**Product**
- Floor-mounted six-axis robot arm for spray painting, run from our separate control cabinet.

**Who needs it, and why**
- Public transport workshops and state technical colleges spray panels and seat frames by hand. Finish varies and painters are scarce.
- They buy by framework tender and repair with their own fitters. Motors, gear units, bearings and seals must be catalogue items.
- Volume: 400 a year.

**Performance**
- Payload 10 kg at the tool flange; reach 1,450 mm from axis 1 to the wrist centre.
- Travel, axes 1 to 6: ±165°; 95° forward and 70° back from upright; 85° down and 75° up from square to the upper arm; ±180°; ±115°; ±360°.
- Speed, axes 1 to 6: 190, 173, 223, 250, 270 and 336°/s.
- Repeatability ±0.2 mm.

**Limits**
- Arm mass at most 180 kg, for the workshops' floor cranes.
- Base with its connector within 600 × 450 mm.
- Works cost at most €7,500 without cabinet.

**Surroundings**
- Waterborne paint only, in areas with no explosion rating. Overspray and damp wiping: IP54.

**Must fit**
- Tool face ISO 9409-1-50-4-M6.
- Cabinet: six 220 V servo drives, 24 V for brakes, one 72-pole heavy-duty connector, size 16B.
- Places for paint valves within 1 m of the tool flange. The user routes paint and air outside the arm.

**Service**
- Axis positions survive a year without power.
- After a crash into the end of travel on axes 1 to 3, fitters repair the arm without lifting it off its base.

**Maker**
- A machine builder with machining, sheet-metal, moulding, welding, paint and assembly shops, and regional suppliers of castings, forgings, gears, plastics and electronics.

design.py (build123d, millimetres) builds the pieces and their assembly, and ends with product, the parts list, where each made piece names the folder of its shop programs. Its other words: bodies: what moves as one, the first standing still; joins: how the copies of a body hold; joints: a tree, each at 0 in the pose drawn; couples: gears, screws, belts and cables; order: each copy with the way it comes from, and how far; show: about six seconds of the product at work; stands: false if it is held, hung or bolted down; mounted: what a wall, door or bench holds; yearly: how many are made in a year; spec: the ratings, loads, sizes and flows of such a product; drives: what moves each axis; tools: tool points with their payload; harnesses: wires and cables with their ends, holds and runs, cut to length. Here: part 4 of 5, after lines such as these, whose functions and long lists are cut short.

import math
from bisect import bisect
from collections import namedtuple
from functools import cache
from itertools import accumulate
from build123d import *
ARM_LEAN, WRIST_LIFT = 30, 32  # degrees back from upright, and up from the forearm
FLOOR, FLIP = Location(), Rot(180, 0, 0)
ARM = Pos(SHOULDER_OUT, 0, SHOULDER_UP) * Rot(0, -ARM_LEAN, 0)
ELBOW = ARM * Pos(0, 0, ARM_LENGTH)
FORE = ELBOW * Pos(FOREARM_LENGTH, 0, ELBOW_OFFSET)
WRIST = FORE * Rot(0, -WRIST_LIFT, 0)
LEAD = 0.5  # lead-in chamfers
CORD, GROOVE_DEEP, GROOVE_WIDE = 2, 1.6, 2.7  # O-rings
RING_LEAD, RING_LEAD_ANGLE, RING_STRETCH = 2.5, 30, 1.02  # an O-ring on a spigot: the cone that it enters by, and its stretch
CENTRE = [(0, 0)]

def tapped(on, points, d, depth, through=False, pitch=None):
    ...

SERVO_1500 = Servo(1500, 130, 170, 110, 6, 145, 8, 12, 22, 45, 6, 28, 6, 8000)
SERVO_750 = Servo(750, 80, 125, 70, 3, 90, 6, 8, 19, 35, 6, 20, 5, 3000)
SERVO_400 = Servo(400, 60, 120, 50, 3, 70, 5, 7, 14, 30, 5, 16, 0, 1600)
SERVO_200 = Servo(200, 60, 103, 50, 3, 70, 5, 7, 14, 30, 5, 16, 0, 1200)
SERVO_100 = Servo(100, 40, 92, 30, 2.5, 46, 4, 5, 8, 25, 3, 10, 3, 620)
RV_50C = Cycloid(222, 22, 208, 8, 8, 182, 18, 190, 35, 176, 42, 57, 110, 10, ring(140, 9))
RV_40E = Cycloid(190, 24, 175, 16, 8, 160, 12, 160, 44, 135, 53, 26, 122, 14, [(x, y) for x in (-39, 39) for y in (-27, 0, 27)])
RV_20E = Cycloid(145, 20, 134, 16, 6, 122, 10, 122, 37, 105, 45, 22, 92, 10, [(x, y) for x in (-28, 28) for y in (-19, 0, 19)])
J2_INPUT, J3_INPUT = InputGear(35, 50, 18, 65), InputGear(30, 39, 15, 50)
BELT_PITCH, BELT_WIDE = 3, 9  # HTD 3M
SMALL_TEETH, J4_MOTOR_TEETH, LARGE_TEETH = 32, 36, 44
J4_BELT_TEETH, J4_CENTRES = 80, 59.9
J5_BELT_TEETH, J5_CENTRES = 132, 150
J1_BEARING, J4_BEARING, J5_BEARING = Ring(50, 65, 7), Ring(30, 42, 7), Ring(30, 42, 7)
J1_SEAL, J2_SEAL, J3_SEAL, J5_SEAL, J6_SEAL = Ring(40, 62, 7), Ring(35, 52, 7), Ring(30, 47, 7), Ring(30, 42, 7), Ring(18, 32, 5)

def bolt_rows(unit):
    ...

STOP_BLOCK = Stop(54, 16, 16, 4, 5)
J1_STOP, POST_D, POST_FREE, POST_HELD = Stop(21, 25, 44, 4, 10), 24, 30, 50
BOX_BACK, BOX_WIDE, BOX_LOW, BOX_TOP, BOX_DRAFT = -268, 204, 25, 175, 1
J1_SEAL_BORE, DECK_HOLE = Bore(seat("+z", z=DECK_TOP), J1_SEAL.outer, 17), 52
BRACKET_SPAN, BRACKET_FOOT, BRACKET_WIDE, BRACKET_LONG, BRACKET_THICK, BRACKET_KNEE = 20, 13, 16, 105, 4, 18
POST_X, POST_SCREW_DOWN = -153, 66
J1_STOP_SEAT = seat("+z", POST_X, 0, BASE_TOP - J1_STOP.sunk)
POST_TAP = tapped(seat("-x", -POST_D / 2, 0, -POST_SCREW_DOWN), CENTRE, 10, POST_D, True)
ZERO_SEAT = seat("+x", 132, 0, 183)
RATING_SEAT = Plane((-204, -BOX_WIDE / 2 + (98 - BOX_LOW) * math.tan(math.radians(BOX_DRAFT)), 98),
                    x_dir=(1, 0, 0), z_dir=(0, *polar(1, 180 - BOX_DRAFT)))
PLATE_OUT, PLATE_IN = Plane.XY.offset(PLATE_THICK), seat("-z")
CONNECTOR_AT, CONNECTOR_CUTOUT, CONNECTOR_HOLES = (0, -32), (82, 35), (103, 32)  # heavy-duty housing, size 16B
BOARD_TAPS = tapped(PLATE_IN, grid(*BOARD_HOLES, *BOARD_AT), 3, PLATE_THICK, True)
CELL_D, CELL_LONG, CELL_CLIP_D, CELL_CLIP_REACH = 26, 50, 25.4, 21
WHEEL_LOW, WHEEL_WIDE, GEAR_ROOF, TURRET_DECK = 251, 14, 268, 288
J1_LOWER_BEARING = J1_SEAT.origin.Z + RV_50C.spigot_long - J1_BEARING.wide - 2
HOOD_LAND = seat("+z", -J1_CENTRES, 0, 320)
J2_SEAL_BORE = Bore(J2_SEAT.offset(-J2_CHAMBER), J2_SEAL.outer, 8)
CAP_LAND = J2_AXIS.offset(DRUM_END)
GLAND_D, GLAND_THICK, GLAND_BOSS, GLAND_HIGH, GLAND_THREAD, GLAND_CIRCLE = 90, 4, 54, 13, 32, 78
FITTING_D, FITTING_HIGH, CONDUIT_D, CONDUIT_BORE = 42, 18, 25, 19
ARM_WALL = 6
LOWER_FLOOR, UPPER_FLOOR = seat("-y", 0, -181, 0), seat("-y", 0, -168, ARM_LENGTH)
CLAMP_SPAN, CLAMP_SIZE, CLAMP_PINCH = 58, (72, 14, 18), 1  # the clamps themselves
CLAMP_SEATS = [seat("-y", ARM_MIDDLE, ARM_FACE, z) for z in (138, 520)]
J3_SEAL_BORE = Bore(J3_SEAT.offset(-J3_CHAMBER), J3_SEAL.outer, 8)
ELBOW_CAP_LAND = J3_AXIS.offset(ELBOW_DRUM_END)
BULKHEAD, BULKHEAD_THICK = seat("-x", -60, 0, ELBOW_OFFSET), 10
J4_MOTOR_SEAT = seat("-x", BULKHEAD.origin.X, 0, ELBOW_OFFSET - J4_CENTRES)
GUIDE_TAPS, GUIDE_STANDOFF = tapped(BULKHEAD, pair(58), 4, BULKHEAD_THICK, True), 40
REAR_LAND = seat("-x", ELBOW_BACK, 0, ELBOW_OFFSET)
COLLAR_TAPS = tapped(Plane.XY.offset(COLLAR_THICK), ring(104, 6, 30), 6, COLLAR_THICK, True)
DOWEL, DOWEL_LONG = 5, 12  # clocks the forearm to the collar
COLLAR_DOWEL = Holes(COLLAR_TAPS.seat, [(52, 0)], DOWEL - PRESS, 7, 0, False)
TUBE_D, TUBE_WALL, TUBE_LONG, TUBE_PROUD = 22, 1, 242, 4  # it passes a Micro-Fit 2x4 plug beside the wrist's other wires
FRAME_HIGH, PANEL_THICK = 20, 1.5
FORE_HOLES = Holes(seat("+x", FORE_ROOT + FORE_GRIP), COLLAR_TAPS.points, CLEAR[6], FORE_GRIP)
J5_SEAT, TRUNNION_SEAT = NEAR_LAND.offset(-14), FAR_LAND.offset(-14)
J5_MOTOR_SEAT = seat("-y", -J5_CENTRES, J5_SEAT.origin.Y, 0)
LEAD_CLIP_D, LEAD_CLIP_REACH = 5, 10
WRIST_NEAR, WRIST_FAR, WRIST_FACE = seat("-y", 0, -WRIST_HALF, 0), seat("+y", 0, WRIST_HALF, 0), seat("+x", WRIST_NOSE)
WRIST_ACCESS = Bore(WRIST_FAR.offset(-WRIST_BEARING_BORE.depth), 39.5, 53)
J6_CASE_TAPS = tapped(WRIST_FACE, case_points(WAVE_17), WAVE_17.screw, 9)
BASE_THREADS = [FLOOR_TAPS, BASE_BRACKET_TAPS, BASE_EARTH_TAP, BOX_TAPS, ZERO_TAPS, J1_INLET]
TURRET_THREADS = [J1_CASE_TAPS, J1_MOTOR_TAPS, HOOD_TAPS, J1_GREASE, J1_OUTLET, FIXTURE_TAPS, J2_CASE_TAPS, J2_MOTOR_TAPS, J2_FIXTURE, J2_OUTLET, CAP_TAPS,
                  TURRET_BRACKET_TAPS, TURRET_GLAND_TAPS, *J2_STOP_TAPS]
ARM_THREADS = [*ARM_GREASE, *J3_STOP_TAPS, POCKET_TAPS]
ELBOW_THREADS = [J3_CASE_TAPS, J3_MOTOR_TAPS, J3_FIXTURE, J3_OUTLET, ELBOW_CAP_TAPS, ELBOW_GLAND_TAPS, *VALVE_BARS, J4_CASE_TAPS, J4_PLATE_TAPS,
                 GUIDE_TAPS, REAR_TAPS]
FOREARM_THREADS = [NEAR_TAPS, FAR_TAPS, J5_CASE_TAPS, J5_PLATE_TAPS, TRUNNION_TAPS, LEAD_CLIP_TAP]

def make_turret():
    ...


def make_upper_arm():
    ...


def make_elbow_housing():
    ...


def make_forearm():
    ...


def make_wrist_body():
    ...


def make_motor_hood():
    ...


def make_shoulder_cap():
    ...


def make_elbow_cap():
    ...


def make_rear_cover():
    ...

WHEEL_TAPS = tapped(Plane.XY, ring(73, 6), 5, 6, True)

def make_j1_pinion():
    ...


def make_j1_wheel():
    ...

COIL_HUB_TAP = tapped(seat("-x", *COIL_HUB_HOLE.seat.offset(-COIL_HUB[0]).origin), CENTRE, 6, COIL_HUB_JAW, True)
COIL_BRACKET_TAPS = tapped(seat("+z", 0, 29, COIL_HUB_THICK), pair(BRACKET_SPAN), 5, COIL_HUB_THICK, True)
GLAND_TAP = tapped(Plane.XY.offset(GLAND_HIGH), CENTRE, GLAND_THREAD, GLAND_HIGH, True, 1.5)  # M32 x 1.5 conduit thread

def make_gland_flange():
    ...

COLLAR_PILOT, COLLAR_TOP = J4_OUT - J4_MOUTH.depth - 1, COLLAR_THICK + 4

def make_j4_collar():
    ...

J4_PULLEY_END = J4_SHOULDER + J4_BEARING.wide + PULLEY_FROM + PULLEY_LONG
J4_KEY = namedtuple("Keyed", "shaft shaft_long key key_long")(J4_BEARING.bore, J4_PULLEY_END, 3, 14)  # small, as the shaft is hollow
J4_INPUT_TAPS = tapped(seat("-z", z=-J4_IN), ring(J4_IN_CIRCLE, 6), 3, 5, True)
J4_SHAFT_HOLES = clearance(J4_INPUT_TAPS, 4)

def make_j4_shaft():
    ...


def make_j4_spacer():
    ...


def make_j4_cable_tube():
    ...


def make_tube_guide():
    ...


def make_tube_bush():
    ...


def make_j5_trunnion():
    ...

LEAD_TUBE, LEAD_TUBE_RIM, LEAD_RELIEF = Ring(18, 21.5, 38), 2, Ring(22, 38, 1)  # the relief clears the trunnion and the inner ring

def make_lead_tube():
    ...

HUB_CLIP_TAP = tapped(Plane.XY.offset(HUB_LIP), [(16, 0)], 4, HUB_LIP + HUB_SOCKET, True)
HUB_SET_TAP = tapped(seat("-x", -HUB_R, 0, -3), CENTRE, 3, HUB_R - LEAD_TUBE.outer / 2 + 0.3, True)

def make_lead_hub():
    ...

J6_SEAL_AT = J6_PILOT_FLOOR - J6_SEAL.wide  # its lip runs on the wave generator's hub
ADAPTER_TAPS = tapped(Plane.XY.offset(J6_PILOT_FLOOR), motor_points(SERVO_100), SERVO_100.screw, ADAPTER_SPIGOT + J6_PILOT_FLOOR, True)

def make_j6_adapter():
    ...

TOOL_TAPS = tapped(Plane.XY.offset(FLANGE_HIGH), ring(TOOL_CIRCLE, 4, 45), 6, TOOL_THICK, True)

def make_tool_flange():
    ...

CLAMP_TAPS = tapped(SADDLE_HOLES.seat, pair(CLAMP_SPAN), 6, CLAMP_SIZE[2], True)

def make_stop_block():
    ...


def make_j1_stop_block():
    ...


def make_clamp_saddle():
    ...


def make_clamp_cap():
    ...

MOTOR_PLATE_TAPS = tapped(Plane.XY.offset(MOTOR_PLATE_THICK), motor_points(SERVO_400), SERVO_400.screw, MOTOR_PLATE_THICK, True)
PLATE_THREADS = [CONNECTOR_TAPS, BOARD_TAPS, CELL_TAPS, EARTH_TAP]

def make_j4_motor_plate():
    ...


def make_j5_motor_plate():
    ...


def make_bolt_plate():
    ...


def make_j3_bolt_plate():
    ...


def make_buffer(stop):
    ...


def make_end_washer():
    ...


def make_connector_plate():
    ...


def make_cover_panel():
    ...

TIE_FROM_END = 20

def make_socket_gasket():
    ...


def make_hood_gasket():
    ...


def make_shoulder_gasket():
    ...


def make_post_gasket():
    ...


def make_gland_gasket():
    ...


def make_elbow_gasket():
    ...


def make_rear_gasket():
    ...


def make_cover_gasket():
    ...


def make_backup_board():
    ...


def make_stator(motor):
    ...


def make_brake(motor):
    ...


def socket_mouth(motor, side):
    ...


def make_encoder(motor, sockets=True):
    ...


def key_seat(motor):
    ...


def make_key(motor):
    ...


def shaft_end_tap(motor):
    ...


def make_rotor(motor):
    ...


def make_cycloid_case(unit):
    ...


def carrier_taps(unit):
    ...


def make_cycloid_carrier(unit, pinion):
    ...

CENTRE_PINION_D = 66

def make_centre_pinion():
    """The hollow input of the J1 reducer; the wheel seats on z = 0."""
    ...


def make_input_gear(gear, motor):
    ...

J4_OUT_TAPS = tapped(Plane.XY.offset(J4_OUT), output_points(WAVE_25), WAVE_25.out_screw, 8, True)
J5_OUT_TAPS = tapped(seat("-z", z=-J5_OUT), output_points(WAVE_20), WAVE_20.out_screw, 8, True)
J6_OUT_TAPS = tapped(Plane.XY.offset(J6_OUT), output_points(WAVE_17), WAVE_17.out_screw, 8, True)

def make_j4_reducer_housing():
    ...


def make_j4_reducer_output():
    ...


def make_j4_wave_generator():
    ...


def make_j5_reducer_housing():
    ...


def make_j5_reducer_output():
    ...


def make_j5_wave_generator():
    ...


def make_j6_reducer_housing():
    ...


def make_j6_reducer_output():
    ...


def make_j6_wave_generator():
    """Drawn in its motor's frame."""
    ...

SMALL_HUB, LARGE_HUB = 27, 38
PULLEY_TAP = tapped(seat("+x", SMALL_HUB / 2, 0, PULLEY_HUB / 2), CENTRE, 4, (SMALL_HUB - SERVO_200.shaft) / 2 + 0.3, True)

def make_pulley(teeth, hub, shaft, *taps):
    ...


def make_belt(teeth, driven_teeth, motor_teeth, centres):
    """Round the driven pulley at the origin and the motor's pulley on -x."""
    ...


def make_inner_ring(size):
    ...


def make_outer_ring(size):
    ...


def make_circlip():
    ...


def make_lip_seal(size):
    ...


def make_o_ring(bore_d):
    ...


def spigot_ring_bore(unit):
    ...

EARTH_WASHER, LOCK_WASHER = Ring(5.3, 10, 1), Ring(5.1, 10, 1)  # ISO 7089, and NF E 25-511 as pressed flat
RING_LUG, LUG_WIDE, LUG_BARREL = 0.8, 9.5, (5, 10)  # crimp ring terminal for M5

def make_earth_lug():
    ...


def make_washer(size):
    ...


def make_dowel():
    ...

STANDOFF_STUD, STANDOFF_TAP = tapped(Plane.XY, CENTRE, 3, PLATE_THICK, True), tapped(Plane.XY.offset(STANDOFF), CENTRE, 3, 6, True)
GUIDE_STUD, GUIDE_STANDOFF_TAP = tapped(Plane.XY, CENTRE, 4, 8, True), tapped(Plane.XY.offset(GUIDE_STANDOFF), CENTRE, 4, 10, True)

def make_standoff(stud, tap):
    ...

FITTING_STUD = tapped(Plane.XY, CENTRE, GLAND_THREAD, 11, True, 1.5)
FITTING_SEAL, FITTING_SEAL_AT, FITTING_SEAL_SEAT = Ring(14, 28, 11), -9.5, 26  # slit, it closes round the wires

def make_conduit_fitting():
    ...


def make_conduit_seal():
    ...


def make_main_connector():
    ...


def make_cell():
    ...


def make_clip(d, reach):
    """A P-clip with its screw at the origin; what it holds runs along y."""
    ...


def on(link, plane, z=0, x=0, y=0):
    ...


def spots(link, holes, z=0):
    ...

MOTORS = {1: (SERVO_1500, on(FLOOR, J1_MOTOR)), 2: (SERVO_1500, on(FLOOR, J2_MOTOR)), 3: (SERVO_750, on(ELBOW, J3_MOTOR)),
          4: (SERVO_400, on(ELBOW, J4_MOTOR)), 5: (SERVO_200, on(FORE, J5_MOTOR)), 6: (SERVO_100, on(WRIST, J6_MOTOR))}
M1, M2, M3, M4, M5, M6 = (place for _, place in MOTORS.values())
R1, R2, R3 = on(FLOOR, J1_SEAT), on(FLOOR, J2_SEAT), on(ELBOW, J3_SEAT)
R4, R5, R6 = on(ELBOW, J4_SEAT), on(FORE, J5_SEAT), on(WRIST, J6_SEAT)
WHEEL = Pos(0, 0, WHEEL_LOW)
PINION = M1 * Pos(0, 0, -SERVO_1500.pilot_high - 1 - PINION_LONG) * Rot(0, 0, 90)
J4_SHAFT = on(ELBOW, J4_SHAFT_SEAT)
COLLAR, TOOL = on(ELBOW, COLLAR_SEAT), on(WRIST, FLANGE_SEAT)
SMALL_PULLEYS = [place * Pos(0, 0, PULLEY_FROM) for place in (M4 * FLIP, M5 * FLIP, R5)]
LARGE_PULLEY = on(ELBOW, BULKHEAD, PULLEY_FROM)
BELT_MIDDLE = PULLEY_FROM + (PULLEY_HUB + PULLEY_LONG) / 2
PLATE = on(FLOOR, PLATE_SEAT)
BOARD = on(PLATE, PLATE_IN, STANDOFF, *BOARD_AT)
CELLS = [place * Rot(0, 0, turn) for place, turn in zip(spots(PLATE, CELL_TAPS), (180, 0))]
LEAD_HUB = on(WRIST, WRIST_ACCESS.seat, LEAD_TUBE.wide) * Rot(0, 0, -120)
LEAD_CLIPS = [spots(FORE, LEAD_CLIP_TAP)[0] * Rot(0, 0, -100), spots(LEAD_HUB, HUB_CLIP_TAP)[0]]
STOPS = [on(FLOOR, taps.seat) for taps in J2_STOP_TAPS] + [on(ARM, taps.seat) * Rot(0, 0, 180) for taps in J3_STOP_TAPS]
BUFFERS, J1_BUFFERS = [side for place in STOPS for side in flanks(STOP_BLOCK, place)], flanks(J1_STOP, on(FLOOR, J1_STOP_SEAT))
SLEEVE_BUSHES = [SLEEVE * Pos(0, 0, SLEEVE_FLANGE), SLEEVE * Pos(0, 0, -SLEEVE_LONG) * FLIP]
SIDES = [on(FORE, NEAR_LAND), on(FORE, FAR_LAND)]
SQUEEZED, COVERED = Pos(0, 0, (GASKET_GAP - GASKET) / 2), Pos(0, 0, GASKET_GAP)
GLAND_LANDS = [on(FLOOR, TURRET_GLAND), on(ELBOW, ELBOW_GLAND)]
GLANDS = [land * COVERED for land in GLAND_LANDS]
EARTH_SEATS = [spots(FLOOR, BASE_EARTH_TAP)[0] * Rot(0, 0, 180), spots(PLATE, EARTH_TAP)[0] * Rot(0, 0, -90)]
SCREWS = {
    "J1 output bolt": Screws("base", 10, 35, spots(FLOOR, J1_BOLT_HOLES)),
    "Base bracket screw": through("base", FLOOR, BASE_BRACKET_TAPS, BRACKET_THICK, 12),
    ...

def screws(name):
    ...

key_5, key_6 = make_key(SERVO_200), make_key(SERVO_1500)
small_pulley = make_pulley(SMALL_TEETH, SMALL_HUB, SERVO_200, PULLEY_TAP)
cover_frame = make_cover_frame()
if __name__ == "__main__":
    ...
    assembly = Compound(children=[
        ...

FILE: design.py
        PLATE * make_connector_plate(),  # Connector plate-1
        on(PLATE, PLATE_OUT, 0, *CONNECTOR_AT) * SQUEEZED * make_socket_gasket(),  # Socket gasket-1
        on(PLATE, PLATE_OUT, 0, *CONNECTOR_AT) * COVERED * make_main_connector(),  # Main connector-1
        *[place * make_standoff(STANDOFF_STUD, STANDOFF_TAP) for place in spots(PLATE, BOARD_TAPS)],  # Standoff
        BOARD * make_backup_board(),  # Backup board-1
        *[place * make_cell() for place in CELLS],  # Backup cell
        *[place * make_clip(CELL_CLIP_D, CELL_CLIP_REACH) for place in CELLS],  # Cell clip
        *[place * make_earth_lug() for place in EARTH_SEATS],  # Earth lug
        *[place * Pos(0, 0, RING_LUG) * make_washer(EARTH_WASHER) for place in EARTH_SEATS],  # Earth washer
        *[place * Pos(0, 0, RING_LUG + EARTH_WASHER.wide) * make_washer(LOCK_WASHER) for place in EARTH_SEATS],  # Earth lock washer
        on(FLOOR, J1_STOP_SEAT) * make_j1_stop_block(),  # J1 stop block-1
        *[place * make_buffer(J1_STOP) for place in J1_BUFFERS],  # J1 buffer
        Pos(POST_X, 0, BOX_TOP) * make_post_gasket(),  # Post gasket-1

        FLOOR * make_turret(),  # Turret-1
        R1 * make_cycloid_case(RV_50C),  # J1 reducer case-1
        R1 * make_cycloid_carrier(RV_50C, CENTRE_PINION_D),  # J1 reducer carrier-1
        R1 * Pos(0, 0, -RV_50C.spigot_long / 2) * make_o_ring(spigot_ring_bore(RV_50C)),  # J1 case O-ring-1
        R1 * Pos(0, 0, RV_50C.out - GROOVE_DEEP / 2) * make_o_ring(RV_50C.face_ring),  # J1 face O-ring-1
        WHEEL * make_centre_pinion(),  # J1 centre pinion-1
        WHEEL * make_j1_wheel(),  # J1 wheel-1
        *[Pos(0, 0, z) * make_inner_ring(J1_BEARING) for z in (GEAR_ROOF, J1_LOWER_BEARING)],  # J1 bearing inner ring
        *[Pos(0, 0, z) * make_outer_ring(J1_BEARING) for z in (GEAR_ROOF, J1_LOWER_BEARING)],  # J1 bearing outer ring
        on(FLOOR, J1_SEAL_BORE.seat, -J1_SEAL_BORE.depth) * make_lip_seal(J1_SEAL),  # J1 seal-1
        M1 * Pos(0, 0, -GROOVE_DEEP / 2) * make_o_ring(SERVO_1500.pilot),  # J1 motor O-ring-1
        M1 * make_stator(SERVO_1500),  # J1 motor stator-1
        M1 * make_brake(SERVO_1500),  # J1 motor brake-1
        M1 * make_encoder(SERVO_1500),  # J1 motor encoder-1
        M1 * Rot(0, 0, 90) * make_rotor(SERVO_1500),  # J1 motor rotor-1
        on(M1 * Rot(0, 0, 90), key_seat(SERVO_1500)) * key_6,  # Key 6x28-1
        PINION * make_j1_pinion(),  # J1 pinion-1
        PINION * FLIP * make_end_washer(),  # End washer-1
        on(FLOOR, HOOD_LAND) * SQUEEZED * make_hood_gasket(),  # Hood gasket-1
        on(FLOOR, HOOD_LAND) * COVERED * make_motor_hood(),  # Motor hood-1
        *[land * SQUEEZED * make_gland_gasket() for land in GLAND_LANDS],  # Gland gasket
        *[place * make_gland_flange() for place in GLANDS],  # Gland flange
        *[place * Pos(0, 0, GLAND_HIGH) * make_conduit_fitting() for place in GLANDS],  # Conduit fitting
        *[place * Pos(0, 0, GLAND_HIGH + FITTING_SEAL_AT) * make_conduit_seal() for place in GLANDS],  # Conduit seal

        R2 * make_cycloid_case(RV_40E),  # J2 reducer case-1
        R2 * Rot(0, 0, ARM_LEAN) * make_cycloid_carrier(RV_40E, J2_INPUT.pinion),  # J2 reducer carrier-1
        R2 * Pos(0, 0, -RV_40E.spigot_long / 2) * make_o_ring(spigot_ring_bore(RV_40E)),  # J2 case O-ring-1
        R2 * Pos(0, 0, RV_40E.out - GROOVE_DEEP / 2) * make_o_ring(RV_40E.face_ring),  # J2 face O-ring-1
        on(FLOOR, J2_SEAL_BORE.seat, -J2_SEAL_BORE.depth) * make_lip_seal(J2_SEAL),  # J2 seal-1
        M2 * make_stator(SERVO_1500),  # J2 motor stator-1
        M2 * make_brake(SERVO_1500),  # J2 motor brake-1
        M2 * make_encoder(SERVO_1500),  # J2 motor encoder-1
        M2 * make_rotor(SERVO_1500),  # J2 motor rotor-1
        on(M2, key_seat(SERVO_1500)) * key_6,  # Key 6x28-2
        M2 * make_input_gear(J2_INPUT, SERVO_1500),  # J2 input gear-1
        on(FLOOR, CAP_LAND) * SQUEEZED * make_shoulder_gasket(),  # Shoulder gasket-1
        on(FLOOR, CAP_LAND) * COVERED * make_shoulder_cap(),  # Shoulder cap-1
        *[place * make_stop_block() for place in STOPS],  # Stop block
        *[place * make_buffer(STOP_BLOCK) for place in BUFFERS],  # Buffer

        ARM * make_upper_arm(),  # Upper arm-1
        *[on(ARM, LOWER_FLOOR, 0, x) * Rot(0, 0, 90) * make_bolt_plate() for x in bolt_rows(RV_40E)],  # Bolt plate
        *[on(ARM, UPPER_FLOOR, 0, x) * Rot(0, 0, 90) * make_j3_bolt_plate() for x in bolt_rows(RV_20E)],  # J3 bolt plate
        *[on(ARM, face, -ARM_WALL) * FLIP * make_clamp_saddle() for face in CLAMP_SEATS],  # Clamp saddle
        *[on(ARM, face, -ARM_WALL - 2 * CLAMP_SIZE[2]) * make_clamp_cap() for face in CLAMP_SEATS],  # Clamp cap

        ELBOW * make_elbow_housing(),  # Elbow housing-1
        R3 * make_cycloid_case(RV_20E),  # J3 reducer case-1
        R3 * make_cycloid_carrier(RV_20E, J3_INPUT.pinion),  # J3 reducer carrier-1
        R3 * Pos(0, 0, -RV_20E.spigot_long / 2) * make_o_ring(spigot_ring_bore(RV_20E)),  # J3 case O-ring-1
        R3 * Pos(0, 0, RV_20E.out - GROOVE_DEEP / 2) * make_o_ring(RV_20E.face_ring),  # J3 face O-ring-1
        on(ELBOW, J3_SEAL_BORE.seat, -J3_SEAL_BORE.depth) * make_lip_seal(J3_SEAL),  # J3 seal-1
        M3 * make_stator(SERVO_750),  # J3 motor stator-1
        M3 * make_brake(SERVO_750),  # J3 motor brake-1
        M3 * make_encoder(SERVO_750),  # J3 motor encoder-1
        M3 * make_rotor(SERVO_750),  # J3 motor rotor-1
        on(M3, key_seat(SERVO_750)) * make_key(SERVO_750),  # Key 6x20-1
        M3 * make_input_gear(J3_INPUT, SERVO_750),  # J3 input gear-1
        on(ELBOW, ELBOW_CAP_LAND) * SQUEEZED * make_elbow_gasket(),  # Elbow gasket-1
        on(ELBOW, ELBOW_CAP_LAND) * COVERED * make_elbow_cap(),  # Elbow cap-1

        R4 * make_j4_reducer_housing(),  # J4 reducer housing-1
        R4 * make_j4_reducer_output(),  # J4 reducer output-1
        R4 * make_j4_wave_generator(),  # J4 wave generator-1
        J4_SHAFT * make_j4_shaft(),  # J4 shaft-1
        on(J4_SHAFT * FLIP, key_seat(J4_KEY)) * make_key(J4_KEY),  # Key 3x14-1
        J4_SHAFT * Pos(0, 0, J4_PULLEY_END) * make_circlip(),  # J4 circlip-1
        on(ELBOW, BULKHEAD, -J4_BEARING.wide) * make_inner_ring(J4_BEARING),  # J4 bearing inner ring-1
        on(ELBOW, BULKHEAD, -J4_BEARING.wide) * make_outer_ring(J4_BEARING),  # J4 bearing outer ring-1
        on(ELBOW, BULKHEAD) * make_j4_spacer(),  # J4 spacer-1
        LARGE_PULLEY * make_pulley(LARGE_TEETH, LARGE_HUB, J4_KEY),  # Pulley 44T-1
        SMALL_PULLEYS[0] * make_pulley(J4_MOTOR_TEETH, SMALL_HUB, SERVO_400, PULLEY_TAP),  # Pulley 36T-1
        *[place * small_pulley for place in SMALL_PULLEYS[1:]],  # Pulley 32T
        *[on(place, key_seat(SERVO_200)) * key_5 for place in (M4, M5, R5 * FLIP)],  # Key 5x16
        on(ELBOW, BULKHEAD, BELT_MIDDLE) * Rot(0, 0, 90) * make_belt(J4_BELT_TEETH, LARGE_TEETH, J4_MOTOR_TEETH, J4_CENTRES),  # J4 belt-1
        M4 * make_stator(SERVO_400),  # J4 motor stator-1
        M4 * make_brake(SERVO_400),  # J4 motor brake-1
        M4 * make_encoder(SERVO_400, sockets=False),  # J4 motor encoder-1
        M4 * make_rotor(SERVO_400),  # J4 motor rotor-1
        on(ELBOW, J4_MOTOR_SEAT) * make_j4_motor_plate(),  # J4 motor plate-1
        on(ELBOW, REAR_LAND) * SQUEEZED * make_rear_gasket(),  # Rear gasket-1
        on(ELBOW, REAR_LAND) * COVERED * make_rear_cover(),  # Rear cover-1
        COLLAR * make_j4_collar(),  # J4 collar-1
        COLLAR * Pos(0, 0, COLLAR_TOP + TUBE_PROUD - TUBE_LONG) * make_j4_cable_tube(),  # J4 cable tube-1
        COLLAR * Pos(0, 0, COLLAR_TOP) * make_tube_bush(),  # Tube bush-1
        spots(COLLAR, COLLAR_DOWEL, LEAD - COLLAR_DOWEL.depth)[0] * make_dowel(),  # Collar dowel-1
        *[place * make_standoff(GUIDE_STUD, GUIDE_STANDOFF_TAP) for place in spots(ELBOW, GUIDE_TAPS)],  # Guide standoff
        on(ELBOW, BULKHEAD, GUIDE_STANDOFF) * make_tube_guide(),  # Tube guide-1

        FORE * make_forearm(),  # Forearm-1
        R5 * make_j5_reducer_housing(),  # J5 reducer housing-1
        R5 * Rot(0, 0, WRIST_LIFT) * make_j5_reducer_output(),  # J5 reducer output-1
        R5 * make_j5_wave_generator(),  # J5 wave generator-1
        R5 * Pos(0, 0, BELT_MIDDLE) * make_belt(J5_BELT_TEETH, SMALL_TEETH, SMALL_TEETH, J5_CENTRES),  # J5 belt-1
        M5 * make_stator(SERVO_200),  # J5 motor stator-1
        M5 * make_brake(SERVO_200),  # J5 motor brake-1
        M5 * make_encoder(SERVO_200),  # J5 motor encoder-1
        M5 * make_rotor(SERVO_200),  # J5 motor rotor-1
        on(FORE, J5_MOTOR_SEAT) * make_j5_motor_plate(),  # J5 motor plate-1
        on(FORE, TRUNNION_SEAT) * make_j5_trunnion(),  # J5 trunnion-1
        *[place * make_clip(LEAD_CLIP_D, LEAD_CLIP_REACH) for place in LEAD_CLIPS],  # Lead clip
        *[side * SQUEEZED * make_cover_gasket() for side in SIDES],  # Cover gasket
        *[side * COVERED * cover_frame for side in SIDES],  # Cover frame
        *[side * COVERED * Pos(0, 0, FRAME_HIGH - PANEL_THICK) * make_cover_panel() for side in SIDES],  # Cover panel

        WRIST * make_wrist_body(),  # Wrist body-1
        on(WRIST, WRIST_ACCESS.seat, LEAD_TUBE_RIM) * make_inner_ring(J5_BEARING),  # J5 bearing inner ring-1
        on(WRIST, WRIST_ACCESS.seat, LEAD_TUBE_RIM) * make_outer_ring(J5_BEARING),  # J5 bearing outer ring-1
        on(WRIST, WRIST_FAR, -LEAD) * FLIP * make_lip_seal(J5_SEAL),  # J5 seal-1
        on(WRIST, WRIST_FACE) * make_j6_adapter(),  # J6 adapter-1
        on(WRIST, WRIST_FACE, J6_SEAL_AT) * make_lip_seal(J6_SEAL),  # J6 seal-1
        on(WRIST, WRIST_ACCESS.seat) * make_lead_tube(),  # Lead tube-1
        LEAD_HUB * make_lead_hub(),  # Lead hub-1
        M6 * make_stator(SERVO_100),  # J6 motor stator-1
        M6 * make_brake(SERVO_100),  # J6 motor brake-1
        M6 * make_encoder(SERVO_100, sockets=False),  # J6 motor encoder-1
        M6 * make_rotor(SERVO_100),  # J6 motor rotor-1
        on(M6, key_seat(SERVO_100)) * make_key(SERVO_100),  # Key 3x10-1
        M6 * make_j6_wave_generator(),  # J6 wave generator-1
        R6 * make_j6_reducer_housing(),  # J6 reducer housing-1
        R6 * make_j6_reducer_output(),  # J6 reducer output-1
        TOOL * make_tool_flange(),  # Tool flange-1

        *screws("J1 output bolt"),  # J1 output bolt
        *screws("Base bracket screw"),  # Base bracket screw
        *screws("Base earth screw"),  # Base earth screw
        *screws("Floor cover screw"),  # Floor cover screw
        *screws("J1 stop screw"),  # J1 stop screw
        *screws("J1 inlet plug"),  # J1 inlet plug
        *screws("Zero block screw"),  # Zero block screw
        *screws("Connector plate screw"),  # Connector plate screw
        *screws("Connector screw"),  # Connector screw
        *screws("Board screw"),  # Board screw
        *screws("Cell clip screw"),  # Cell clip screw
        *screws("Earth screw"),  # Earth screw
        *screws("J1 case screw"),  # J1 case screw
        *screws("Coil hub screw"),  # Coil hub screw
        *screws("Coil bracket screw"),  # Coil bracket screw
        *screws("J1 motor screw"),  # J1 motor screw
        *screws("J1 grease plug"),  # J1 grease plug
        *screws("J1 outlet plug"),  # J1 outlet plug
        *screws("J2 outlet plug"),  # J2 outlet plug
        *screws("Fixture plug"),  # Fixture plug
        *screws("Hood screw"),  # Hood screw
        *screws("J2 case screw"),  # J2 case screw
        *screws("J2 motor screw"),  # J2 motor screw
        *screws("J2 grease plug"),  # J2 grease plug
        *screws("Shoulder cap screw"),  # Shoulder cap screw
        *screws("Turret bracket screw"),  # Turret bracket screw
        *screws("Turret gland screw"),  # Turret gland screw
        *screws("J2 stop screw"),  # J2 stop screw
        *screws("Wheel screw"),  # Wheel screw
        *screws("Pinion screw"),  # Pinion screw
        *screws("J2 input screw"),  # J2 input screw
        *screws("J2 output bolt"),  # J2 output bolt
        *screws("J3 output bolt"),  # J3 output bolt
        *screws("Arm grease plug"),  # Arm grease plug
        *screws("Pocket screw"),  # Pocket screw
        *screws("Clamp screw"),  # Clamp screw
        *screws("J3 stop screw"),  # J3 stop screw
        *screws("J3 case screw"),  # J3 case screw
        *screws("J3 motor screw"),  # J3 motor screw
        *screws("J3 grease plug"),  # J3 grease plug
        *screws("J3 outlet plug"),  # J3 outlet plug
        *screws("Elbow cap screw"),  # Elbow cap screw
        *screws("Elbow gland screw"),  # Elbow gland screw
        *screws("J4 case screw"),  # J4 case screw
        *screws("J4 motor screw"),  # J4 motor screw
        *screws("J4 plate screw"),  # J4 plate screw
        *screws("Tube guide screw"),  # Tube guide screw
        *screws("Rear cover screw"),  # Rear cover screw
        *screws("J3 input screw"),  # J3 input screw
        *screws("J4 shaft screw"),  # J4 shaft screw
        *screws("J4 motor set screw"),  # J4 motor set screw
        *screws("Collar screw"),  # Collar screw
        *screws("Forearm screw"),  # Forearm screw
        *screws("J5 case screw"),  # J5 case screw
        *screws("J5 motor screw"),  # J5 motor screw
        *screws("J5 plate screw"),  # J5 plate screw
        *screws("Trunnion screw"),  # Trunnion screw
        *screws("Lead clip screw"),  # Lead clip screw
        *screws("Near cover screw"),  # Near cover screw
        *screws("Far cover screw"),  # Far cover screw
        *screws("J5 motor set screw"),  # J5 motor set screw
        *screws("J5 input set screw"),  # J5 input set screw
        *screws("J5 output screw"),  # J5 output screw
        *screws("Hub set screw"),  # Hub set screw
        *screws("Hub clip screw"),  # Hub clip screw
        *screws("J6 motor screw"),  # J6 motor screw
        *screws("J6 case screw"),  # J6 case screw
        *screws("J6 input screw"),  # J6 input screw
        *screws("Tool flange screw"),  # Tool flange screw
    ])


# ================================================================ product
ORANGE, BLACK = "#f26a10 paint", "#262626 paint"


def point(place, x=0, y=0, z=0):
    return [round(v, 3) for v in (place * Pos(x, y, z)).position]


def way(place, x=0, y=0, z=1):
    return [round(v, 6) for v in (place * Pos(x, y, z)).position - place.position]


def threads(*sets, male=False):
    return [{"male": male, "d": h.d, "pitch": h.pitch, "from": point(h.seat.location, x, y), "to": point(h.seat.location, x, y, -h.depth)}
            for h in sets for x, y in h.points]


def made(name, material, finish, *taps):
    return {name: {"folder": name.lower().replace(" ", "_"), "material": material, "finish": finish, **({"threads": threads(*taps)} if taps else {})}}


def bought(name, what, material, finish, grams, *taps, **more):
    return {name: {"bought": what, "material": material, "finish": finish, "grams": grams, **({"threads": threads(*taps)} if taps else {}), **more}}


def servo_pieces(axis):
    motor, name = MOTORS[axis][0], f"J{axis} motor"
    what = f"AC servo motor {motor.watts} W 220 V 3000 rpm, frame {motor.frame}, with 24 V brake and 17-bit absolute encoder, for short runs at 4500 rpm"
    end = [shaft_end_tap(motor)] if motor.end_screw else []
    return {**bought(f"{name} stator", what, "steel", "black paint", round(0.58 * motor.grams)),
            **bought(f"{name} rotor", what, "steel", "bright steel", round(0.22 * motor.grams), *end),
            **bought(f"{name} brake", what, "steel", "grey steel", round(0.16 * motor.grams)),
            **bought(f"{name} encoder", what, "PBT-GF30", "black plastic", round(0.04 * motor.grams))}


def cycloid_pieces(joint, unit, what, case_grams, carrier_grams):
    return {**bought(f"{joint} reducer case", what, "alloy steel", "blackened steel", case_grams),
            **bought(f"{joint} reducer carrier", what, "alloy steel", "bright steel", carrier_grams, carrier_taps(unit)),
            f"{joint} case O-ring": {"bought": f"ORING {round(spigot_ring_bore(unit) / RING_STRETCH)}x{CORD}"},
            f"{joint} face O-ring": {"bought": f"ORING {unit.face_ring}x{CORD}"}}


def wave_pieces(joint, what, grams, output_taps, *input_taps):
    return {**bought(f"{joint} reducer housing", what, "alloy steel", "blackened steel", round(0.68 * grams)),
            **bought(f"{joint} reducer output", what, "bearing steel", "bright steel", round(0.22 * grams), output_taps),
            **bought(f"{joint} wave generator", what, "alloy steel", "bright steel", round(0.1 * grams), *input_taps)}


def bearing_pieces(joint, size, grams):
    what = "thin section bearing {} x {} x {}, radial".format(*size)
    return {**bought(f"{joint} bearing inner ring", what, "bearing steel", "ground steel", grams / 2),
            **bought(f"{joint} bearing outer ring", what, "bearing steel", "ground steel", grams / 2)}


def seal_piece(joint, size, grams):
    return bought(f"{joint} seal", "rotary shaft seal {} x {} x {}, type A, FKM".format(*size), "rubber FKM", "black rubber", grams)


def key_piece(motor):
    k, long = motor.key, motor.key_long
    return bought(f"Key {k}x{long}", f"parallel key DIN6885 A {k} x {k} x {long}, steel C45", "steel C45", "bright steel", round(k * k * long / 130, 1))


def screw_piece(name, row):
    if row.standard in ("DIN906", "DIN908"):
        return bought(name, f"screw plug {row.standard} M{row.d}x1, steel, hexagon socket {row.d // 2}", "mild steel S235", "zinc steel",
                      5 if row.standard == "DIN908" else round(0.042 * row.d ** 2, 1),
                      threads=threads(tapped(Plane.XY, CENTRE, row.d, row.length, pitch=1), male=True))
    return {name: {"bought": f"{row.standard} M{row.d}x{row.length}", "finish": "zinc steel"}}


J1_REDUCER = "cycloidal reducer, hollow size 50C, 32.54 to 1, 490 N m, with main bearings and centre pinion"
J2_REDUCER = "cycloidal reducer, size 40E, 121 to 1, 412 N m, with main bearings and input gear"
J3_REDUCER = "cycloidal reducer, size 20E, 121 to 1, 167 N m, with main bearings and input gear"
CONDUIT_GLAND = "conduit gland M32x1.5 for corrugated conduit, nickel-plated brass, with slit NBR insert"
PIECES = [
    made("Base", "cast iron", BLACK, *BASE_THREADS),

    made("Turret", "ductile iron", ORANGE, *TURRET_THREADS),
    made("Upper arm", "aluminium A356", ORANGE, *ARM_THREADS),
    made("Elbow housing", "aluminium A356", ORANGE, *ELBOW_THREADS),
    made("Forearm", "aluminium A356", ORANGE, *FOREARM_THREADS),
    made("Wrist body", "aluminium A356", ORANGE, J6_CASE_TAPS),
    *(made(name, "aluminium A356", BLACK) for name in ("Motor hood", "Shoulder cap", "Elbow cap", "Rear cover", "Cover frame")),
    *(made(f"{name} gasket", "rubber NBR", "black rubber") for name in ("Floor", "Connector", "Socket", "Hood", "Shoulder", "Gland", "Elbow", "Rear", "Cover")),
    made("Cover panel", "PC V0", "#9b9896 plastic"),  # it insulates, and so needs no earth
    made("Rating plate", "aluminium 5052-H32", "aluminium"),
    made("Connector plate", "mild steel S235", BLACK, *PLATE_THREADS),
    made("Floor cover", "steel DC01", BLACK),
    made("J4 motor plate", "mild steel S235", "zinc steel", MOTOR_PLATE_TAPS),
    made("J5 motor plate", "mild steel S235", "zinc steel", MOTOR_PLATE_TAPS),
    made("Bolt plate", "steel C45", "blackened steel"),
    made("J3 bolt plate", "steel C45", "zinc steel"),
    made("End washer", "steel C45", "blackened steel"),
    made("Tie bracket", "structural steel S355", "zinc steel"),
    made("J1 pinion", "alloy steel 42CrMo4", "bright steel"),
    made("J1 wheel", "alloy steel 42CrMo4", "bright steel"),
    made("J1 sleeve", "steel C45", "blackened steel"),
    made("J4 shaft", "steel C45", "blackened steel"),
    made("J4 spacer", "aluminium 6061-T6", "aluminium"),
    made("J4 cable tube", "stainless steel 304", "stainless steel"),
    made("J4 collar", "aluminium 6061-T6", "black anodised", COLLAR_TAPS),
    made("J5 trunnion", "steel C45", "blackened steel"),
    made("Lead tube", "aluminium 6061-T6", "aluminium"),
    made("Lead hub", "aluminium 6061-T6", "aluminium", HUB_CLIP_TAP, HUB_SET_TAP),
    made("J6 adapter", "aluminium 6061-T6", "black anodised", ADAPTER_TAPS),
    made("Tool flange", "steel C45", "blackened steel", TOOL_TAPS),
    made("Gland flange", "aluminium 6061-T6", "black anodised", GLAND_TAP),
    made("Stop block", "mild steel S235", "blackened steel"),
    made("J1 stop block", "structural steel S355", "blackened steel", POST_TAP),
    *(made(name, "rubber NBR", "black rubber") for name in ("Buffer", "J1 buffer", "Post gasket")),
    made("Sleeve bush", "acetal (POM)", "white plastic"),
    made("Tube guide", "acetal (POM)", "white plastic"),
    made("Tube bush", "acetal (POM)", "white plastic"),
    made("Zero block", "mild steel S235", "blackened steel"),
    made("Clamp saddle", "aluminium 6061-T6", "aluminium"),
    made("Clamp cap", "aluminium 6061-T6", "aluminium", CLAMP_TAPS),
    made("Backup board", "FR4", "green"),
    made("Coil hub", "aluminium 6061-T6", "aluminium", COIL_HUB_TAP, COIL_BRACKET_TAPS),
    made("Glide disc", "PET", "white plastic"),
    *(servo_pieces(axis) for axis in MOTORS),
    cycloid_pieces("J1", RV_50C, J1_REDUCER, 3700, 10300),
    cycloid_pieces("J2", RV_40E, J2_REDUCER, 3500, 5800),
    cycloid_pieces("J3", RV_20E, J3_REDUCER, 1700, 3000),
    {"J1 motor O-ring": {"bought": f"ORING {SERVO_1500.pilot}x{CORD}"}},
    bought("J1 centre pinion", J1_REDUCER, "alloy steel", "bright steel", 550, WHEEL_TAPS),
    bought("J2 input gear", J2_REDUCER, "alloy steel", "bright steel", 230),
    bought("J3 input gear", J3_REDUCER, "alloy steel", "bright steel", 130),
    wave_pieces("J4", "strain wave reducer, hollow-shaft unit 25 with crossed roller bearing, 80 to 1, 63 N m", 2050, J4_OUT_TAPS, J4_INPUT_TAPS),
    wave_pieces("J5", "strain wave reducer, housed unit 20 with input shaft and crossed roller bearing, 80 to 1, 34 N m", 1000, J5_OUT_TAPS),
    wave_pieces("J6", "strain wave reducer, housed unit 17 with crossed roller bearing, 80 to 1, 22 N m", 680, J6_OUT_TAPS),
    bearing_pieces("J1", J1_BEARING, 52), bearing_pieces("J4", J4_BEARING, 25), bearing_pieces("J5", J5_BEARING, 25),
    seal_piece("J1", J1_SEAL, 26), seal_piece("J2", J2_SEAL, 18), seal_piece("J3", J3_SEAL, 16), seal_piece("J5", J5_SEAL, 11),
    seal_piece("J6", J6_SEAL, 5),
    bought("J4 circlip", "circlip DIN471 30 x 1.5", "spring steel", "blackened steel", 3.3, flexible=True),
    *(key_piece(motor) for motor in (SERVO_1500, SERVO_750, SERVO_200, SERVO_100, J4_KEY)),
    bought("Pulley 32T", "timing pulley HTD 3M, 32 teeth, 9 mm belt, bore 14, keyway", "aluminium 6061", "aluminium", 25, PULLEY_TAP),
    bought("Pulley 36T", "timing pulley HTD 3M, 36 teeth, 9 mm belt, bore 14, keyway", "aluminium 6061", "aluminium", 30, PULLEY_TAP),
    bought("Pulley 44T", "timing pulley HTD 3M, 44 teeth, 9 mm belt, bore 30, keyway 3", "aluminium 6061", "aluminium", 26),
    *(bought(f"{joint} belt", f"timing belt round-tooth 3 mm, 9 wide, endless, {teeth * BELT_PITCH} long, {teeth} teeth", "rubber", "black rubber",
             round(0.06 * teeth, 1), flexible=True) for joint, teeth in (("J4", J4_BELT_TEETH), ("J5", J5_BELT_TEETH))),
    bought("Main connector", "heavy-duty connector, size 16B bulkhead housing with two latches, 72 poles and earth, 250 V 10 A", "aluminium", "grey paint", 260),
    bought("Conduit fitting", CONDUIT_GLAND, "brass", "chrome", 92, threads=threads(FITTING_STUD, male=True)),
    bought("Conduit seal", CONDUIT_GLAND, "rubber NBR", "black rubber", 3),
    bought("Backup cell", "primary lithium cell ER26500, 3.6 V 8.5 Ah, with leads and plug", "steel", "#1f78c8 plastic", 55),
    bought("Cell clip", f"nylon P-clip {CELL_CLIP_D} mm, 12 wide, M5, black", "PA6", "black plastic", 2, flexible=True),
    bought("Lead clip", f"nylon P-clip {LEAD_CLIP_D} mm, 12 wide, M4, black", "PA6", "black plastic", 1),
    bought("Standoff", "male-female hexagon standoff M3 x 8 + 6, brass", "brass", "brass", 1.6, threads=threads(STANDOFF_TAP) + threads(STANDOFF_STUD, male=True)),
    bought("Guide standoff", f"male-female hexagon standoff M4 x {GUIDE_STANDOFF} + 8, steel", "steel", "zinc steel", 13,
           threads=threads(GUIDE_STANDOFF_TAP) + threads(GUIDE_STUD, male=True)),
    {"Collar dowel": {"bought": f"ISO2338 {DOWEL}x{DOWEL_LONG}"}, "Earth washer": {"bought": "ISO7089 M5", "finish": "zinc steel"}},
    bought("Earth lug", "crimp ring terminal M5, 1.5-2.5 mm2", "copper, tinned", "tin", 1),
    bought("Earth lock washer", "serrated conical spring lock washer M5, NF E 25-511, 5.1 x 10 x 1", "spring steel", "zinc steel", 0.5),
    *(screw_piece(name, row) for name, row in SCREWS.items()),
]


def copies(*names):
    """All copies of a row of screws, or the first copy of any other piece that has no number."""
    return [copy for name in names for copy in ([f"{name}-{k + 1}" for k in range(len(SCREWS[name].places))] if name in SCREWS else
                                                [name] if name[0] == "@" or name[-2] == "-" else [f"{name}-1"])]


def buffered(*blocks):
    return [name for k in blocks for name in (f"Stop block-{k}", f"Buffer-{2 * k - 1}", f"Buffer-{2 * k}")]


def motor_case(axis):
    return [f"J{axis} motor {part}" for part in ("stator", "brake", "encoder")]


BODIES = {
    "base": [],
    "turret": ["Turret", "Tie bracket-2", "J1 motor O-ring", "J1 reducer case", "J1 case O-ring", "J1 bearing outer ring", *motor_case(1),
               "J1 sleeve", "Sleeve bush-1", "Sleeve bush-2", "Coil hub", "Tie bracket-3",
               "Hood gasket", "Motor hood", "Gland flange-1", "Conduit fitting-1", "Conduit seal-1", "J2 reducer case", "J2 case O-ring", "J2 seal",
               *motor_case(2), "Shoulder gasket", "Shoulder cap", "Gland gasket-1", *buffered(1, 2)],
    "arm": ["Upper arm", "J2 reducer carrier", "J2 face O-ring", "J3 reducer carrier", "J3 face O-ring", "Bolt plate-1", "Bolt plate-2",
            "J3 bolt plate-1", "J3 bolt plate-2", "Clamp saddle-1", "Clamp saddle-2", "Clamp cap-1", "Clamp cap-2", *buffered(3, 4)],
    "elbow": ["Elbow housing", "J3 reducer case", "J3 case O-ring", "J3 seal", *motor_case(3), "Elbow gasket", "Elbow cap",
              "Gland flange-2", "Conduit fitting-2", "Conduit seal-2", "J4 reducer housing", "J4 bearing outer ring", "J4 belt", *motor_case(4),
              "J4 motor plate", "Guide standoff-1", "Guide standoff-2", "Tube guide", "Gland gasket-2", "Rear gasket", "Rear cover"],
    "forearm": ["Forearm", "J4 reducer output", "J4 collar", "J4 cable tube", "Tube bush", "Collar dowel", "J5 reducer housing", "J5 belt", *motor_case(5),
                "J5 motor plate", "J5 trunnion", "J5 bearing inner ring", "Lead clip", *(f"Cover {part}-{k}" for part in ("gasket", "frame", "panel") for k in (1, 2))],
    "wrist": ["Wrist body", "J5 reducer output", "J5 bearing outer ring", "J5 seal", "J6 adapter", "J6 seal", *motor_case(6), "J6 reducer housing",
              "Lead tube", "Lead hub", "Lead clip-2"],
    "flange": ["Tool flange", "J6 reducer output"],
    "J1 input": ["J1 centre pinion", "J1 wheel", "J1 bearing inner ring-1", "J1 bearing inner ring-2"],
    "J1 rotor": ["J1 motor rotor", "Key 6x28-1", "J1 pinion", "End washer"],
    "J2 rotor": ["J2 motor rotor", "Key 6x28-2", "J2 input gear"],
    "J3 rotor": ["J3 motor rotor", "Key 6x20", "J3 input gear"],
    "J4 input": ["J4 wave generator", "J4 shaft", "Key 3x14", "J4 circlip", "J4 bearing inner ring", "J4 spacer", "Pulley 44T"],
    "J4 rotor": ["J4 motor rotor", "Key 5x16-1", "Pulley 36T"],
    "J5 input": ["J5 wave generator", "Key 5x16-3", "Pulley 32T-2"],
    "J5 rotor": ["J5 motor rotor", "Key 5x16-2", "Pulley 32T-1"],
    "J6 rotor": ["J6 motor rotor", "Key 3x10", "J6 wave generator"],
}


def hinge(name, carrier, moves, place, axis=(0, 0, 1), travel=None):
    return {"name": name, "type": "hinge", "on": carrier, "moves": moves, "at": point(place), "axis": way(place, *axis), **({"range": travel} if travel else {})}


def geared(follows, drive, ratio, follower, driver, **how):
    return {"follows": follows, "drive": drive, "ratio": ratio, "between": copies(follower, driver), **how}


# ---------------------------------------------------------------- order of assembly
def put(names, place=None, travel=60, z=1):
    """Brings these in along the z of place."""
    step = {"put": copies(*([names] if isinstance(names, str) else names))}
    return {**step, "from": way(place, z=z), "travel": travel} if place else step


def drive_in(*names):
    return [put(name, SCREWS[name].places[0], SCREWS[name].length + 10) for name in names]


def from_the_side(name, holes):
    """Screws of a ring that come in along a radius, and then along their holes."""
    row = SCREWS[name]
    return [{"put": [copy], "path": [way(place, z=row.length + 2), way(place, 2 * x, 2 * y, 0)]} for copy, place, (x, y) in zip(copies(name), row.places, holes.points)]


def group(name, *steps):
    return {"group": name, "steps": list(steps)}


def keyed_motor(axis, key, turn=0):
    motor, place = MOTORS[axis]
    return [put([*motor_case(axis), f"J{axis} motor rotor"]), put(key, on(place * Rot(0, 0, turn), key_seat(motor)), 15)]


def belted_motor(axis, key, pulley):
    place = MOTORS[axis][1]
    return group(f"J{axis} drive", *keyed_motor(axis, key), put(f"J{axis} motor plate", place, z=-1), *drive_in(f"J{axis} motor screw"),
                 put(pulley, place, z=-1), *drive_in(f"J{axis} motor set screw"))


def sealed_reducer(joint, place):
    return [put([f"{joint} reducer case", f"{joint} reducer carrier"]), put(f"{joint} case O-ring", place, z=-1), put(f"{joint} face O-ring", place)]


def closed(gasket_name, cover, place, screw_row, travel=60):
    return [put(gasket_name, place, travel), put(cover, place, travel), *drive_in(screw_row)]


def stop_steps(names, place, sides, travel=20):
    """Bonds the buffers to a stop block, and sets it in its slot."""
    block, *buffers = names
    name = block.lower().replace("-", " ")
    return [group(name, put(block), *(put(buffer, side, 10) for buffer, side in zip(buffers, sides))), put(f"@{name}", place, travel)]


def two_stops(joint, *blocks):
    steps = []
    for n, k in enumerate(blocks):
        steps += [*stop_steps(buffered(k), STOPS[k - 1], BUFFERS[2 * k - 2:2 * k]), put(copies(f"{joint} stop screw")[2 * n:2 * n + 2], STOPS[k - 1], 35)]
    return steps


def earth_steps(name, k):
    """An earth screw goes in through its lug, with its two washers on it."""
    place = EARTH_SEATS[k - 1]
    washers = [put(f"{washer}-{k}", place, 15, -1) for washer in ("Earth lock washer", "Earth washer")]
    return [group(name.lower(), put(name), *washers), put(f"Earth lug-{k}", place, 25), put(f"@{name.lower()}", place, 25)]


def via_pocket(name, lift, x, z):
    return {"put": [name], "path": [way(ARM, 0, -lift, 0)] * bool(lift) + [way(ARM, x, 0, z), way(ARM, 0, -60, 0)]}


# The belts are endless: each is looped over its pulleys while its motor is loose, and tightened in the plate's slots
# The conduit is laid into the arm before its clamps are closed, and the wires are drawn through it later
ORDER = [
    put("Base"), put("Post gasket", FLOOR, 20), *stop_steps(["J1 stop block", "J1 buffer-1", "J1 buffer-2"], FLOOR, J1_BUFFERS, 90),
    *drive_in("J1 stop screw", "J1 inlet plug"), put("J1 seal", FLOOR, 80),
    put("Rating plate", on(FLOOR, RATING_SEAT), 20), put("Zero block", on(FLOOR, ZERO_SEAT)), *drive_in("Zero block screw"),
    group("J1 input", put("J1 centre pinion"), put("J1 wheel", FLOOR), *drive_in("Wheel screw"),
          *(put([f"J1 bearing inner ring-{k}", f"J1 bearing outer ring-{k}"], side) for k, side in ((1, FLOOR), (2, R1)))),
    group("J1 reducer", *sealed_reducer("J1", R1), put("@J1 input", FLOOR)),
    group("sleeve", put("J1 sleeve"), *(put(f"Sleeve bush-{k + 1}", place, 20) for k, place in enumerate(SLEEVE_BUSHES))),
    group("turret", put("Turret"), put("@sleeve", R1, 110), put("@J1 reducer", R1, 160),
          *drive_in("J1 case screw", "Fixture plug", "J1 grease plug", "J1 outlet plug", "J2 outlet plug"), *two_stops("J2", 1, 2)),
    group("coil hub", put("Coil hub"), put("Tie bracket-3", R1, 20), *drive_in("Coil bracket screw")),
    put("@turret", FLOOR, 110), *drive_in("J1 output bolt"), put("@coil hub", R1, 160), *drive_in("Coil hub screw"),
    put("Tie bracket-1", R1, 170), *drive_in("Base bracket screw"), *earth_steps("Base earth screw", 1),
    group("J1 drive", *keyed_motor(1, "Key 6x28-1", 90), put("J1 pinion", R1), put("End washer", R1), *drive_in("Pinion screw")),
    put("J1 motor O-ring", M1), put("@J1 drive", M1, 150), *drive_in("J1 motor screw", "J2 grease plug"),
    put("Tie bracket-2", M2, 120), *drive_in("Turret bracket screw"),
    *closed("Gland gasket-1", "Gland flange-1", R2, "Turret gland screw"), put(["Conduit fitting-1", "Conduit seal-1"], R2),
    group("J2 reducer", *sealed_reducer("J2", R2)), put("J2 seal", R2, 90), put("@J2 reducer", R2), *drive_in("J2 case screw"),
    group("J2 drive", *keyed_motor(2, "Key 6x28-2"), put("J2 input gear", R2), *drive_in("J2 input screw")),
    put("@J2 drive", M2, 220), *drive_in("J2 motor screw"),
    put("Upper arm", R2, 100), via_pocket("Clamp cap-1", 18, 40, -110), via_pocket("Clamp saddle-1", 0, 40, -110),
    via_pocket("Clamp cap-2", 18, 50, 120), via_pocket("Clamp saddle-2", 0, 50, 120), *drive_in("Clamp screw"),
    put(["Bolt plate-1", "Bolt plate-2"], R2), *drive_in("J2 output bolt", "Arm grease plug", "Pocket screw"),
    group("J3 reducer", *sealed_reducer("J3", R3)),
    group("J3 drive", *keyed_motor(3, "Key 6x20"), put("J3 input gear", R3), *drive_in("J3 input screw")),
    group("J4 shaft", put("J4 shaft"), put(["J4 bearing inner ring", "J4 bearing outer ring"], J4_SHAFT), put("J4 spacer", J4_SHAFT),
          put("Key 3x14", on(J4_SHAFT * FLIP, key_seat(J4_KEY)), 15)),
    group("J4 reducer", put(["J4 reducer housing", "J4 reducer output", "J4 wave generator"]), put("@J4 shaft", J4_SHAFT),
          *from_the_side("J4 shaft screw", J4_SHAFT_HOLES)),
    belted_motor(4, "Key 5x16-1", "Pulley 36T"),
    group("elbow", put("Elbow housing"), *drive_in("J3 outlet plug"),
          put("J3 seal", R3), put("@J3 reducer", R3), *drive_in("J3 case screw", "J3 grease plug"), put("@J3 drive", M3, 200), *drive_in("J3 motor screw"),
          put("@J4 reducer", R4, 240), *drive_in("J4 case screw"), put("Pulley 44T", J4_SHAFT), put("J4 circlip", J4_SHAFT), put("@J4 drive", J4_SHAFT, 190),
          {"put": ["J4 belt-1"], "in_place": "wound"}, *drive_in("J4 plate screw"),
          *closed("Gland gasket-2", "Gland flange-2", R3, "Elbow gland screw"), put(["Conduit fitting-2", "Conduit seal-2"], R3)),
    put("@elbow", M3, 80), put(["J3 bolt plate-1", "J3 bolt plate-2"], R2), *drive_in("J3 output bolt"), *two_stops("J3", 3, 4),
    group("collar", put("J4 collar"), put("J4 cable tube", J4_SHAFT), put("Collar dowel", R4)), put("@collar", R4, 260), *drive_in("Collar screw"),
    put(["Guide standoff-1", "Guide standoff-2"], J4_SHAFT, 70), put("Tube guide", J4_SHAFT), *drive_in("Tube guide screw"),
    put("Tube bush", R4), put("Forearm", R4), *from_the_side("Forearm screw", FORE_HOLES), put("Wrist body", R6, 130),
    group("J5 reducer", put(["J5 reducer housing", "J5 reducer output", "J5 wave generator"]), put("Key 5x16-3", on(R5 * FLIP, key_seat(SERVO_200)), 15),
          put("Pulley 32T-2", R5), *drive_in("J5 input set screw")),
    put("@J5 reducer", R5), *drive_in("J5 case screw", "J5 output screw"),
    belted_motor(5, "Key 5x16-2", "Pulley 32T-1"), put("@J5 drive", R5, 130), {"put": ["J5 belt-1"], "in_place": "wound"}, *drive_in("J5 plate screw"),
    group("J6 drive", *keyed_motor(6, "Key 3x10"), put("J6 adapter", R6), *drive_in("J6 motor screw"), put("J6 seal", R6), put("J6 wave generator", R6),
          *drive_in("J6 input screw")),
    put("@J6 drive", R6, 110), put(["J6 reducer housing", "J6 reducer output"], R6), *drive_in("J6 case screw"), put("Lead tube", M5),
    put(["J5 bearing inner ring", "J5 bearing outer ring"], M5), put("J5 seal", M5), put("J5 trunnion", M5), *drive_in("Trunnion screw"),
    put("Tool flange", R6), *drive_in("Tool flange screw"), put("Lead hub", M5), *drive_in("Hub set screw"),
    put("Lead clip-2", M5), *drive_in("Hub clip screw"), put("Lead clip-1", M5), *drive_in("Lead clip screw"),
    *(group(f"cell {k}", put(f"Cell clip-{k}"), put(f"Backup cell-{k}", FLOOR)) for k in (1, 2)),
    group("connector plate", put("Connector plate"), *closed("Socket gasket", "Main connector", PLATE, "Connector screw"), *earth_steps("Earth screw", 2),
          put([f"Standoff-{k}" for k in (1, 2, 3, 4)], BOARD), put("Backup board", BOARD), *drive_in("Board screw"),
          put("@cell 1", BOARD), put("@cell 2", BOARD), *drive_in("Cell clip screw")),
    group("floor cover", put("Floor cover"), put("Glide disc", FLOOR, 20)),
    *closed("Connector gasket", "@connector plate", PLATE, "Connector plate screw"), *closed("Floor gasket", "@floor cover", R1, "Floor cover screw"),
    *closed("Hood gasket", "Motor hood", M1, "Hood screw", 170), *closed("Shoulder gasket", "Shoulder cap", M2, "Shoulder cap screw"),
    *closed("Elbow gasket", "Elbow cap", M3, "Elbow cap screw"), *closed("Rear gasket", "Rear cover", J4_SHAFT, "Rear cover screw"),
    *closed("Cover gasket-1", "Cover frame-1", R5, "Near cover screw"), put("Cover panel-1", R5),
    *closed("Cover gasket-2", "Cover frame-2", M5, "Far cover screw"), put("Cover panel-2", M5),
]


# The controller stands in its own cabinet, with the six servo drivers, the brake outputs and the two-channel stop circuit, which cuts
# the drivers' supply and drops the brakes. All rails but the last come in at the main connector:
#   motor phases   a driver each, 220 V three-phase; 8 A for J1 and J2, 4.4 A for J3, 2.6, 1.6 and 1 A for J4 to J6; four wires a motor, twisted together
#   brakes         24 V from the cabinet, switched for each axis; 0.9 A for J1 and J2, 0.3 to 0.4 A for the others; two wires a brake
#   encoders       5 V from each driver, 0.1 A, and its RS-485 pair; one screened cable of two twisted pairs an encoder, whose screen has a pin
#                  of its own in each plug, from the encoder's case to the driver's earth
#   turn counters  3.6 V from two lithium cells through the backup board, 0.1 mA an encoder; two wires an encoder
# Power takes pins 1 to 36 of the main connector and signals pins 41 to 70. All wires are fine-stranded robot wire, and the encoder
# cables are torsion cable, rated for 360 degrees a metre each way.
MOTOR_WIRES = {1: ("AWG16", 8, 0.9), 2: ("AWG16", 8, 0.9), 3: ("AWG18", 4.4, 0.4), 4: ("AWG22", 2.6, 0.3), 5: ("AWG22", 1.6, 0.3), 6: ("AWG24", 1, 0.3)}
PHASES = {"U": "brown", "V": "black", "W": "grey", "PE": "green-yellow"}
BRAKE_WIRES = {"BRAKE+": "red", "BRAKE-": "blue"}
ENCODER_CORES = {"5V": "red", "0V": "black", "SD+": "white", "SD-": "green", "SCREEN": "grey"}
SIGNAL_PINS = 41
CONDUIT = f"conduit {CONDUIT_BORE}"
# Where motors with leads plug in. The wrist's four branches differ by a plug's length, so that their plugs pass the J4 tube
# in single file when the harness is fitted or the J4 belt is changed.
INLINE = {"J4 power": ("Micro-Fit 2x3", "elbow", ELBOW, (-92, -44, 122), (0, 0, -1), (0, 1, 0)),
          "J4 encoder": ("Micro-Fit 2x4", "elbow", ELBOW, (-108, -38, 122), (0, 0, -1), (0, 1, 0)),
          "J6 power": ("Micro-Fit 2x3", "forearm", FORE, (-124, 60, 37), (-1, 0, 0), (0, 0, 1)),
          "J6 encoder": ("Micro-Fit 2x4", "forearm", FORE, (-143, 60, 22), (-1, 0, 0), (0, 0, 1))}


def end(copy, by, place, at, out, row, **more):
    return {"on": copy, "by": by, "at": point(place, *at), "out": way(place, *out), "row": way(place, *row), **more}


def motor_plugs(axis, power_exit=None, encoder_exit=None):
    motor, place = MOTORS[axis]
    kinds = (("power", "Mini-Fit 2x3" if axis < 4 else "Micro-Fit 2x3", -1, power_exit), ("encoder", "Micro-Fit 2x4", 1, encoder_exit))
    return {f"J{axis} {name}": end(f"J{axis} motor encoder-1", plug, place, socket_mouth(motor, side), (0, 1, 0), (0, 0, 1),
                                   **({"exit": way(place, *angled)} if angled else {})) for name, plug, side, angled in kinds}


def inline_plug(name, side, other_harness):
    plug, body, place, at, out, row = INLINE[name]
    return {"body": body, "by": plug, "at": point(place, *at), "out": way(place, *Vector(out) * side), "row": way(place, *row),
            "mates": f"{other_harness}.{name}", **({"fitted_in_place": True} if other_harness == "J4 leads" else {})}


def hold(place, at, along, **how):
    return {**how, "at": point(place, *at), "along": way(place, *along)}


def led(place, *points):
    return [point(place, *at) for at in points]


def braided(*run):
    return {"via": list(run), "cover": "braid"}


def power_wires(axis, start, first, to):
    size, amps, brake = MOTOR_WIRES[axis]
    rows = [(net, f"{size} PTFE flex 600 V {colour}", amps * (net != "PE")) for net, colour in PHASES.items()]
    rows += [(net, f"AWG24 PTFE flex {colour}", brake) for net, colour in BRAKE_WIRES.items()]
    return [["PE" if net == "PE" else f"J{axis}_{net}", f"{start}.{first + k}", f"{to}.{k + 1}", wire, load] for k, (net, wire, load) in enumerate(rows)]


def battery_wires(axis, start, first, to, pin):
    return [[net, f"{start}.{first + k}", f"{to}.{pin + k}", f"AWG26 PTFE flex {colour}", 0.001] for k, (net, colour) in enumerate(((f"BAT{axis}", "orange"), ("GND", "violet")))]


def encoder_cable(axis, start, first, to, pin, kind="2x2x0.14 torsion-rated", d=4.4, skip=0):
    cores = [[f"J{axis}_{net}", str(first + k), str(pin + k), colour, 0.1 * (net != "SCREEN")] for k, (net, colour) in enumerate(ENCODER_CORES.items())]
    return {"kind": f"{kind} screened robot cable", "d": d, "from": start, "to": to, "cores": cores[skip:]}


def motor_leads(axis, part, at, holds, *runs):
    """The leads that a small motor is ordered with, from their plugs: robot wire, and a screened pair for the data."""
    power, signal = f"J{axis} power", f"J{axis} encoder"
    root = end(f"J{axis} motor {part}-1", "lead", MOTORS[axis][1], at, (0, 1, 0), (1, 0, 0), pitch=0.3)
    supply = [[f"J{axis}_{net}", f"{signal}.{1 + k}", f"motor.{7 + k}", f"AWG26 PTFE flex {ENCODER_CORES[net]}", 0.1] for k, net in enumerate(("5V", "0V"))]
    return {"name": f"J{axis} leads", "after": "Lead clip-1", "ends": {**{name: inline_plug(name, -1, "Arm") for name in (power, signal)}, "motor": root},
            "holds": holds, "runs": list(runs), "wires": [*power_wires(axis, power, 1, "motor"), *supply, *battery_wires(axis, signal, 6, "motor", 12)],
            "cables": [encoder_cable(axis, signal, 1, "motor", 7, "1x2x0.08", 2.7, len(supply))]}


TIE_AT = (0, BRACKET_KNEE + 9, BRACKET_LONG - TIE_FROM_END)
# radius and height of the J1 coil, at even steps between its two ties
J1_COIL = [(108, 52), (98, 27), (90, 18), (85, 18), (81, 18), (77, 18), (73, 18), (70, 18), (67, 18), (64, 18), (61, 20), (59, 30), (57, 42)]
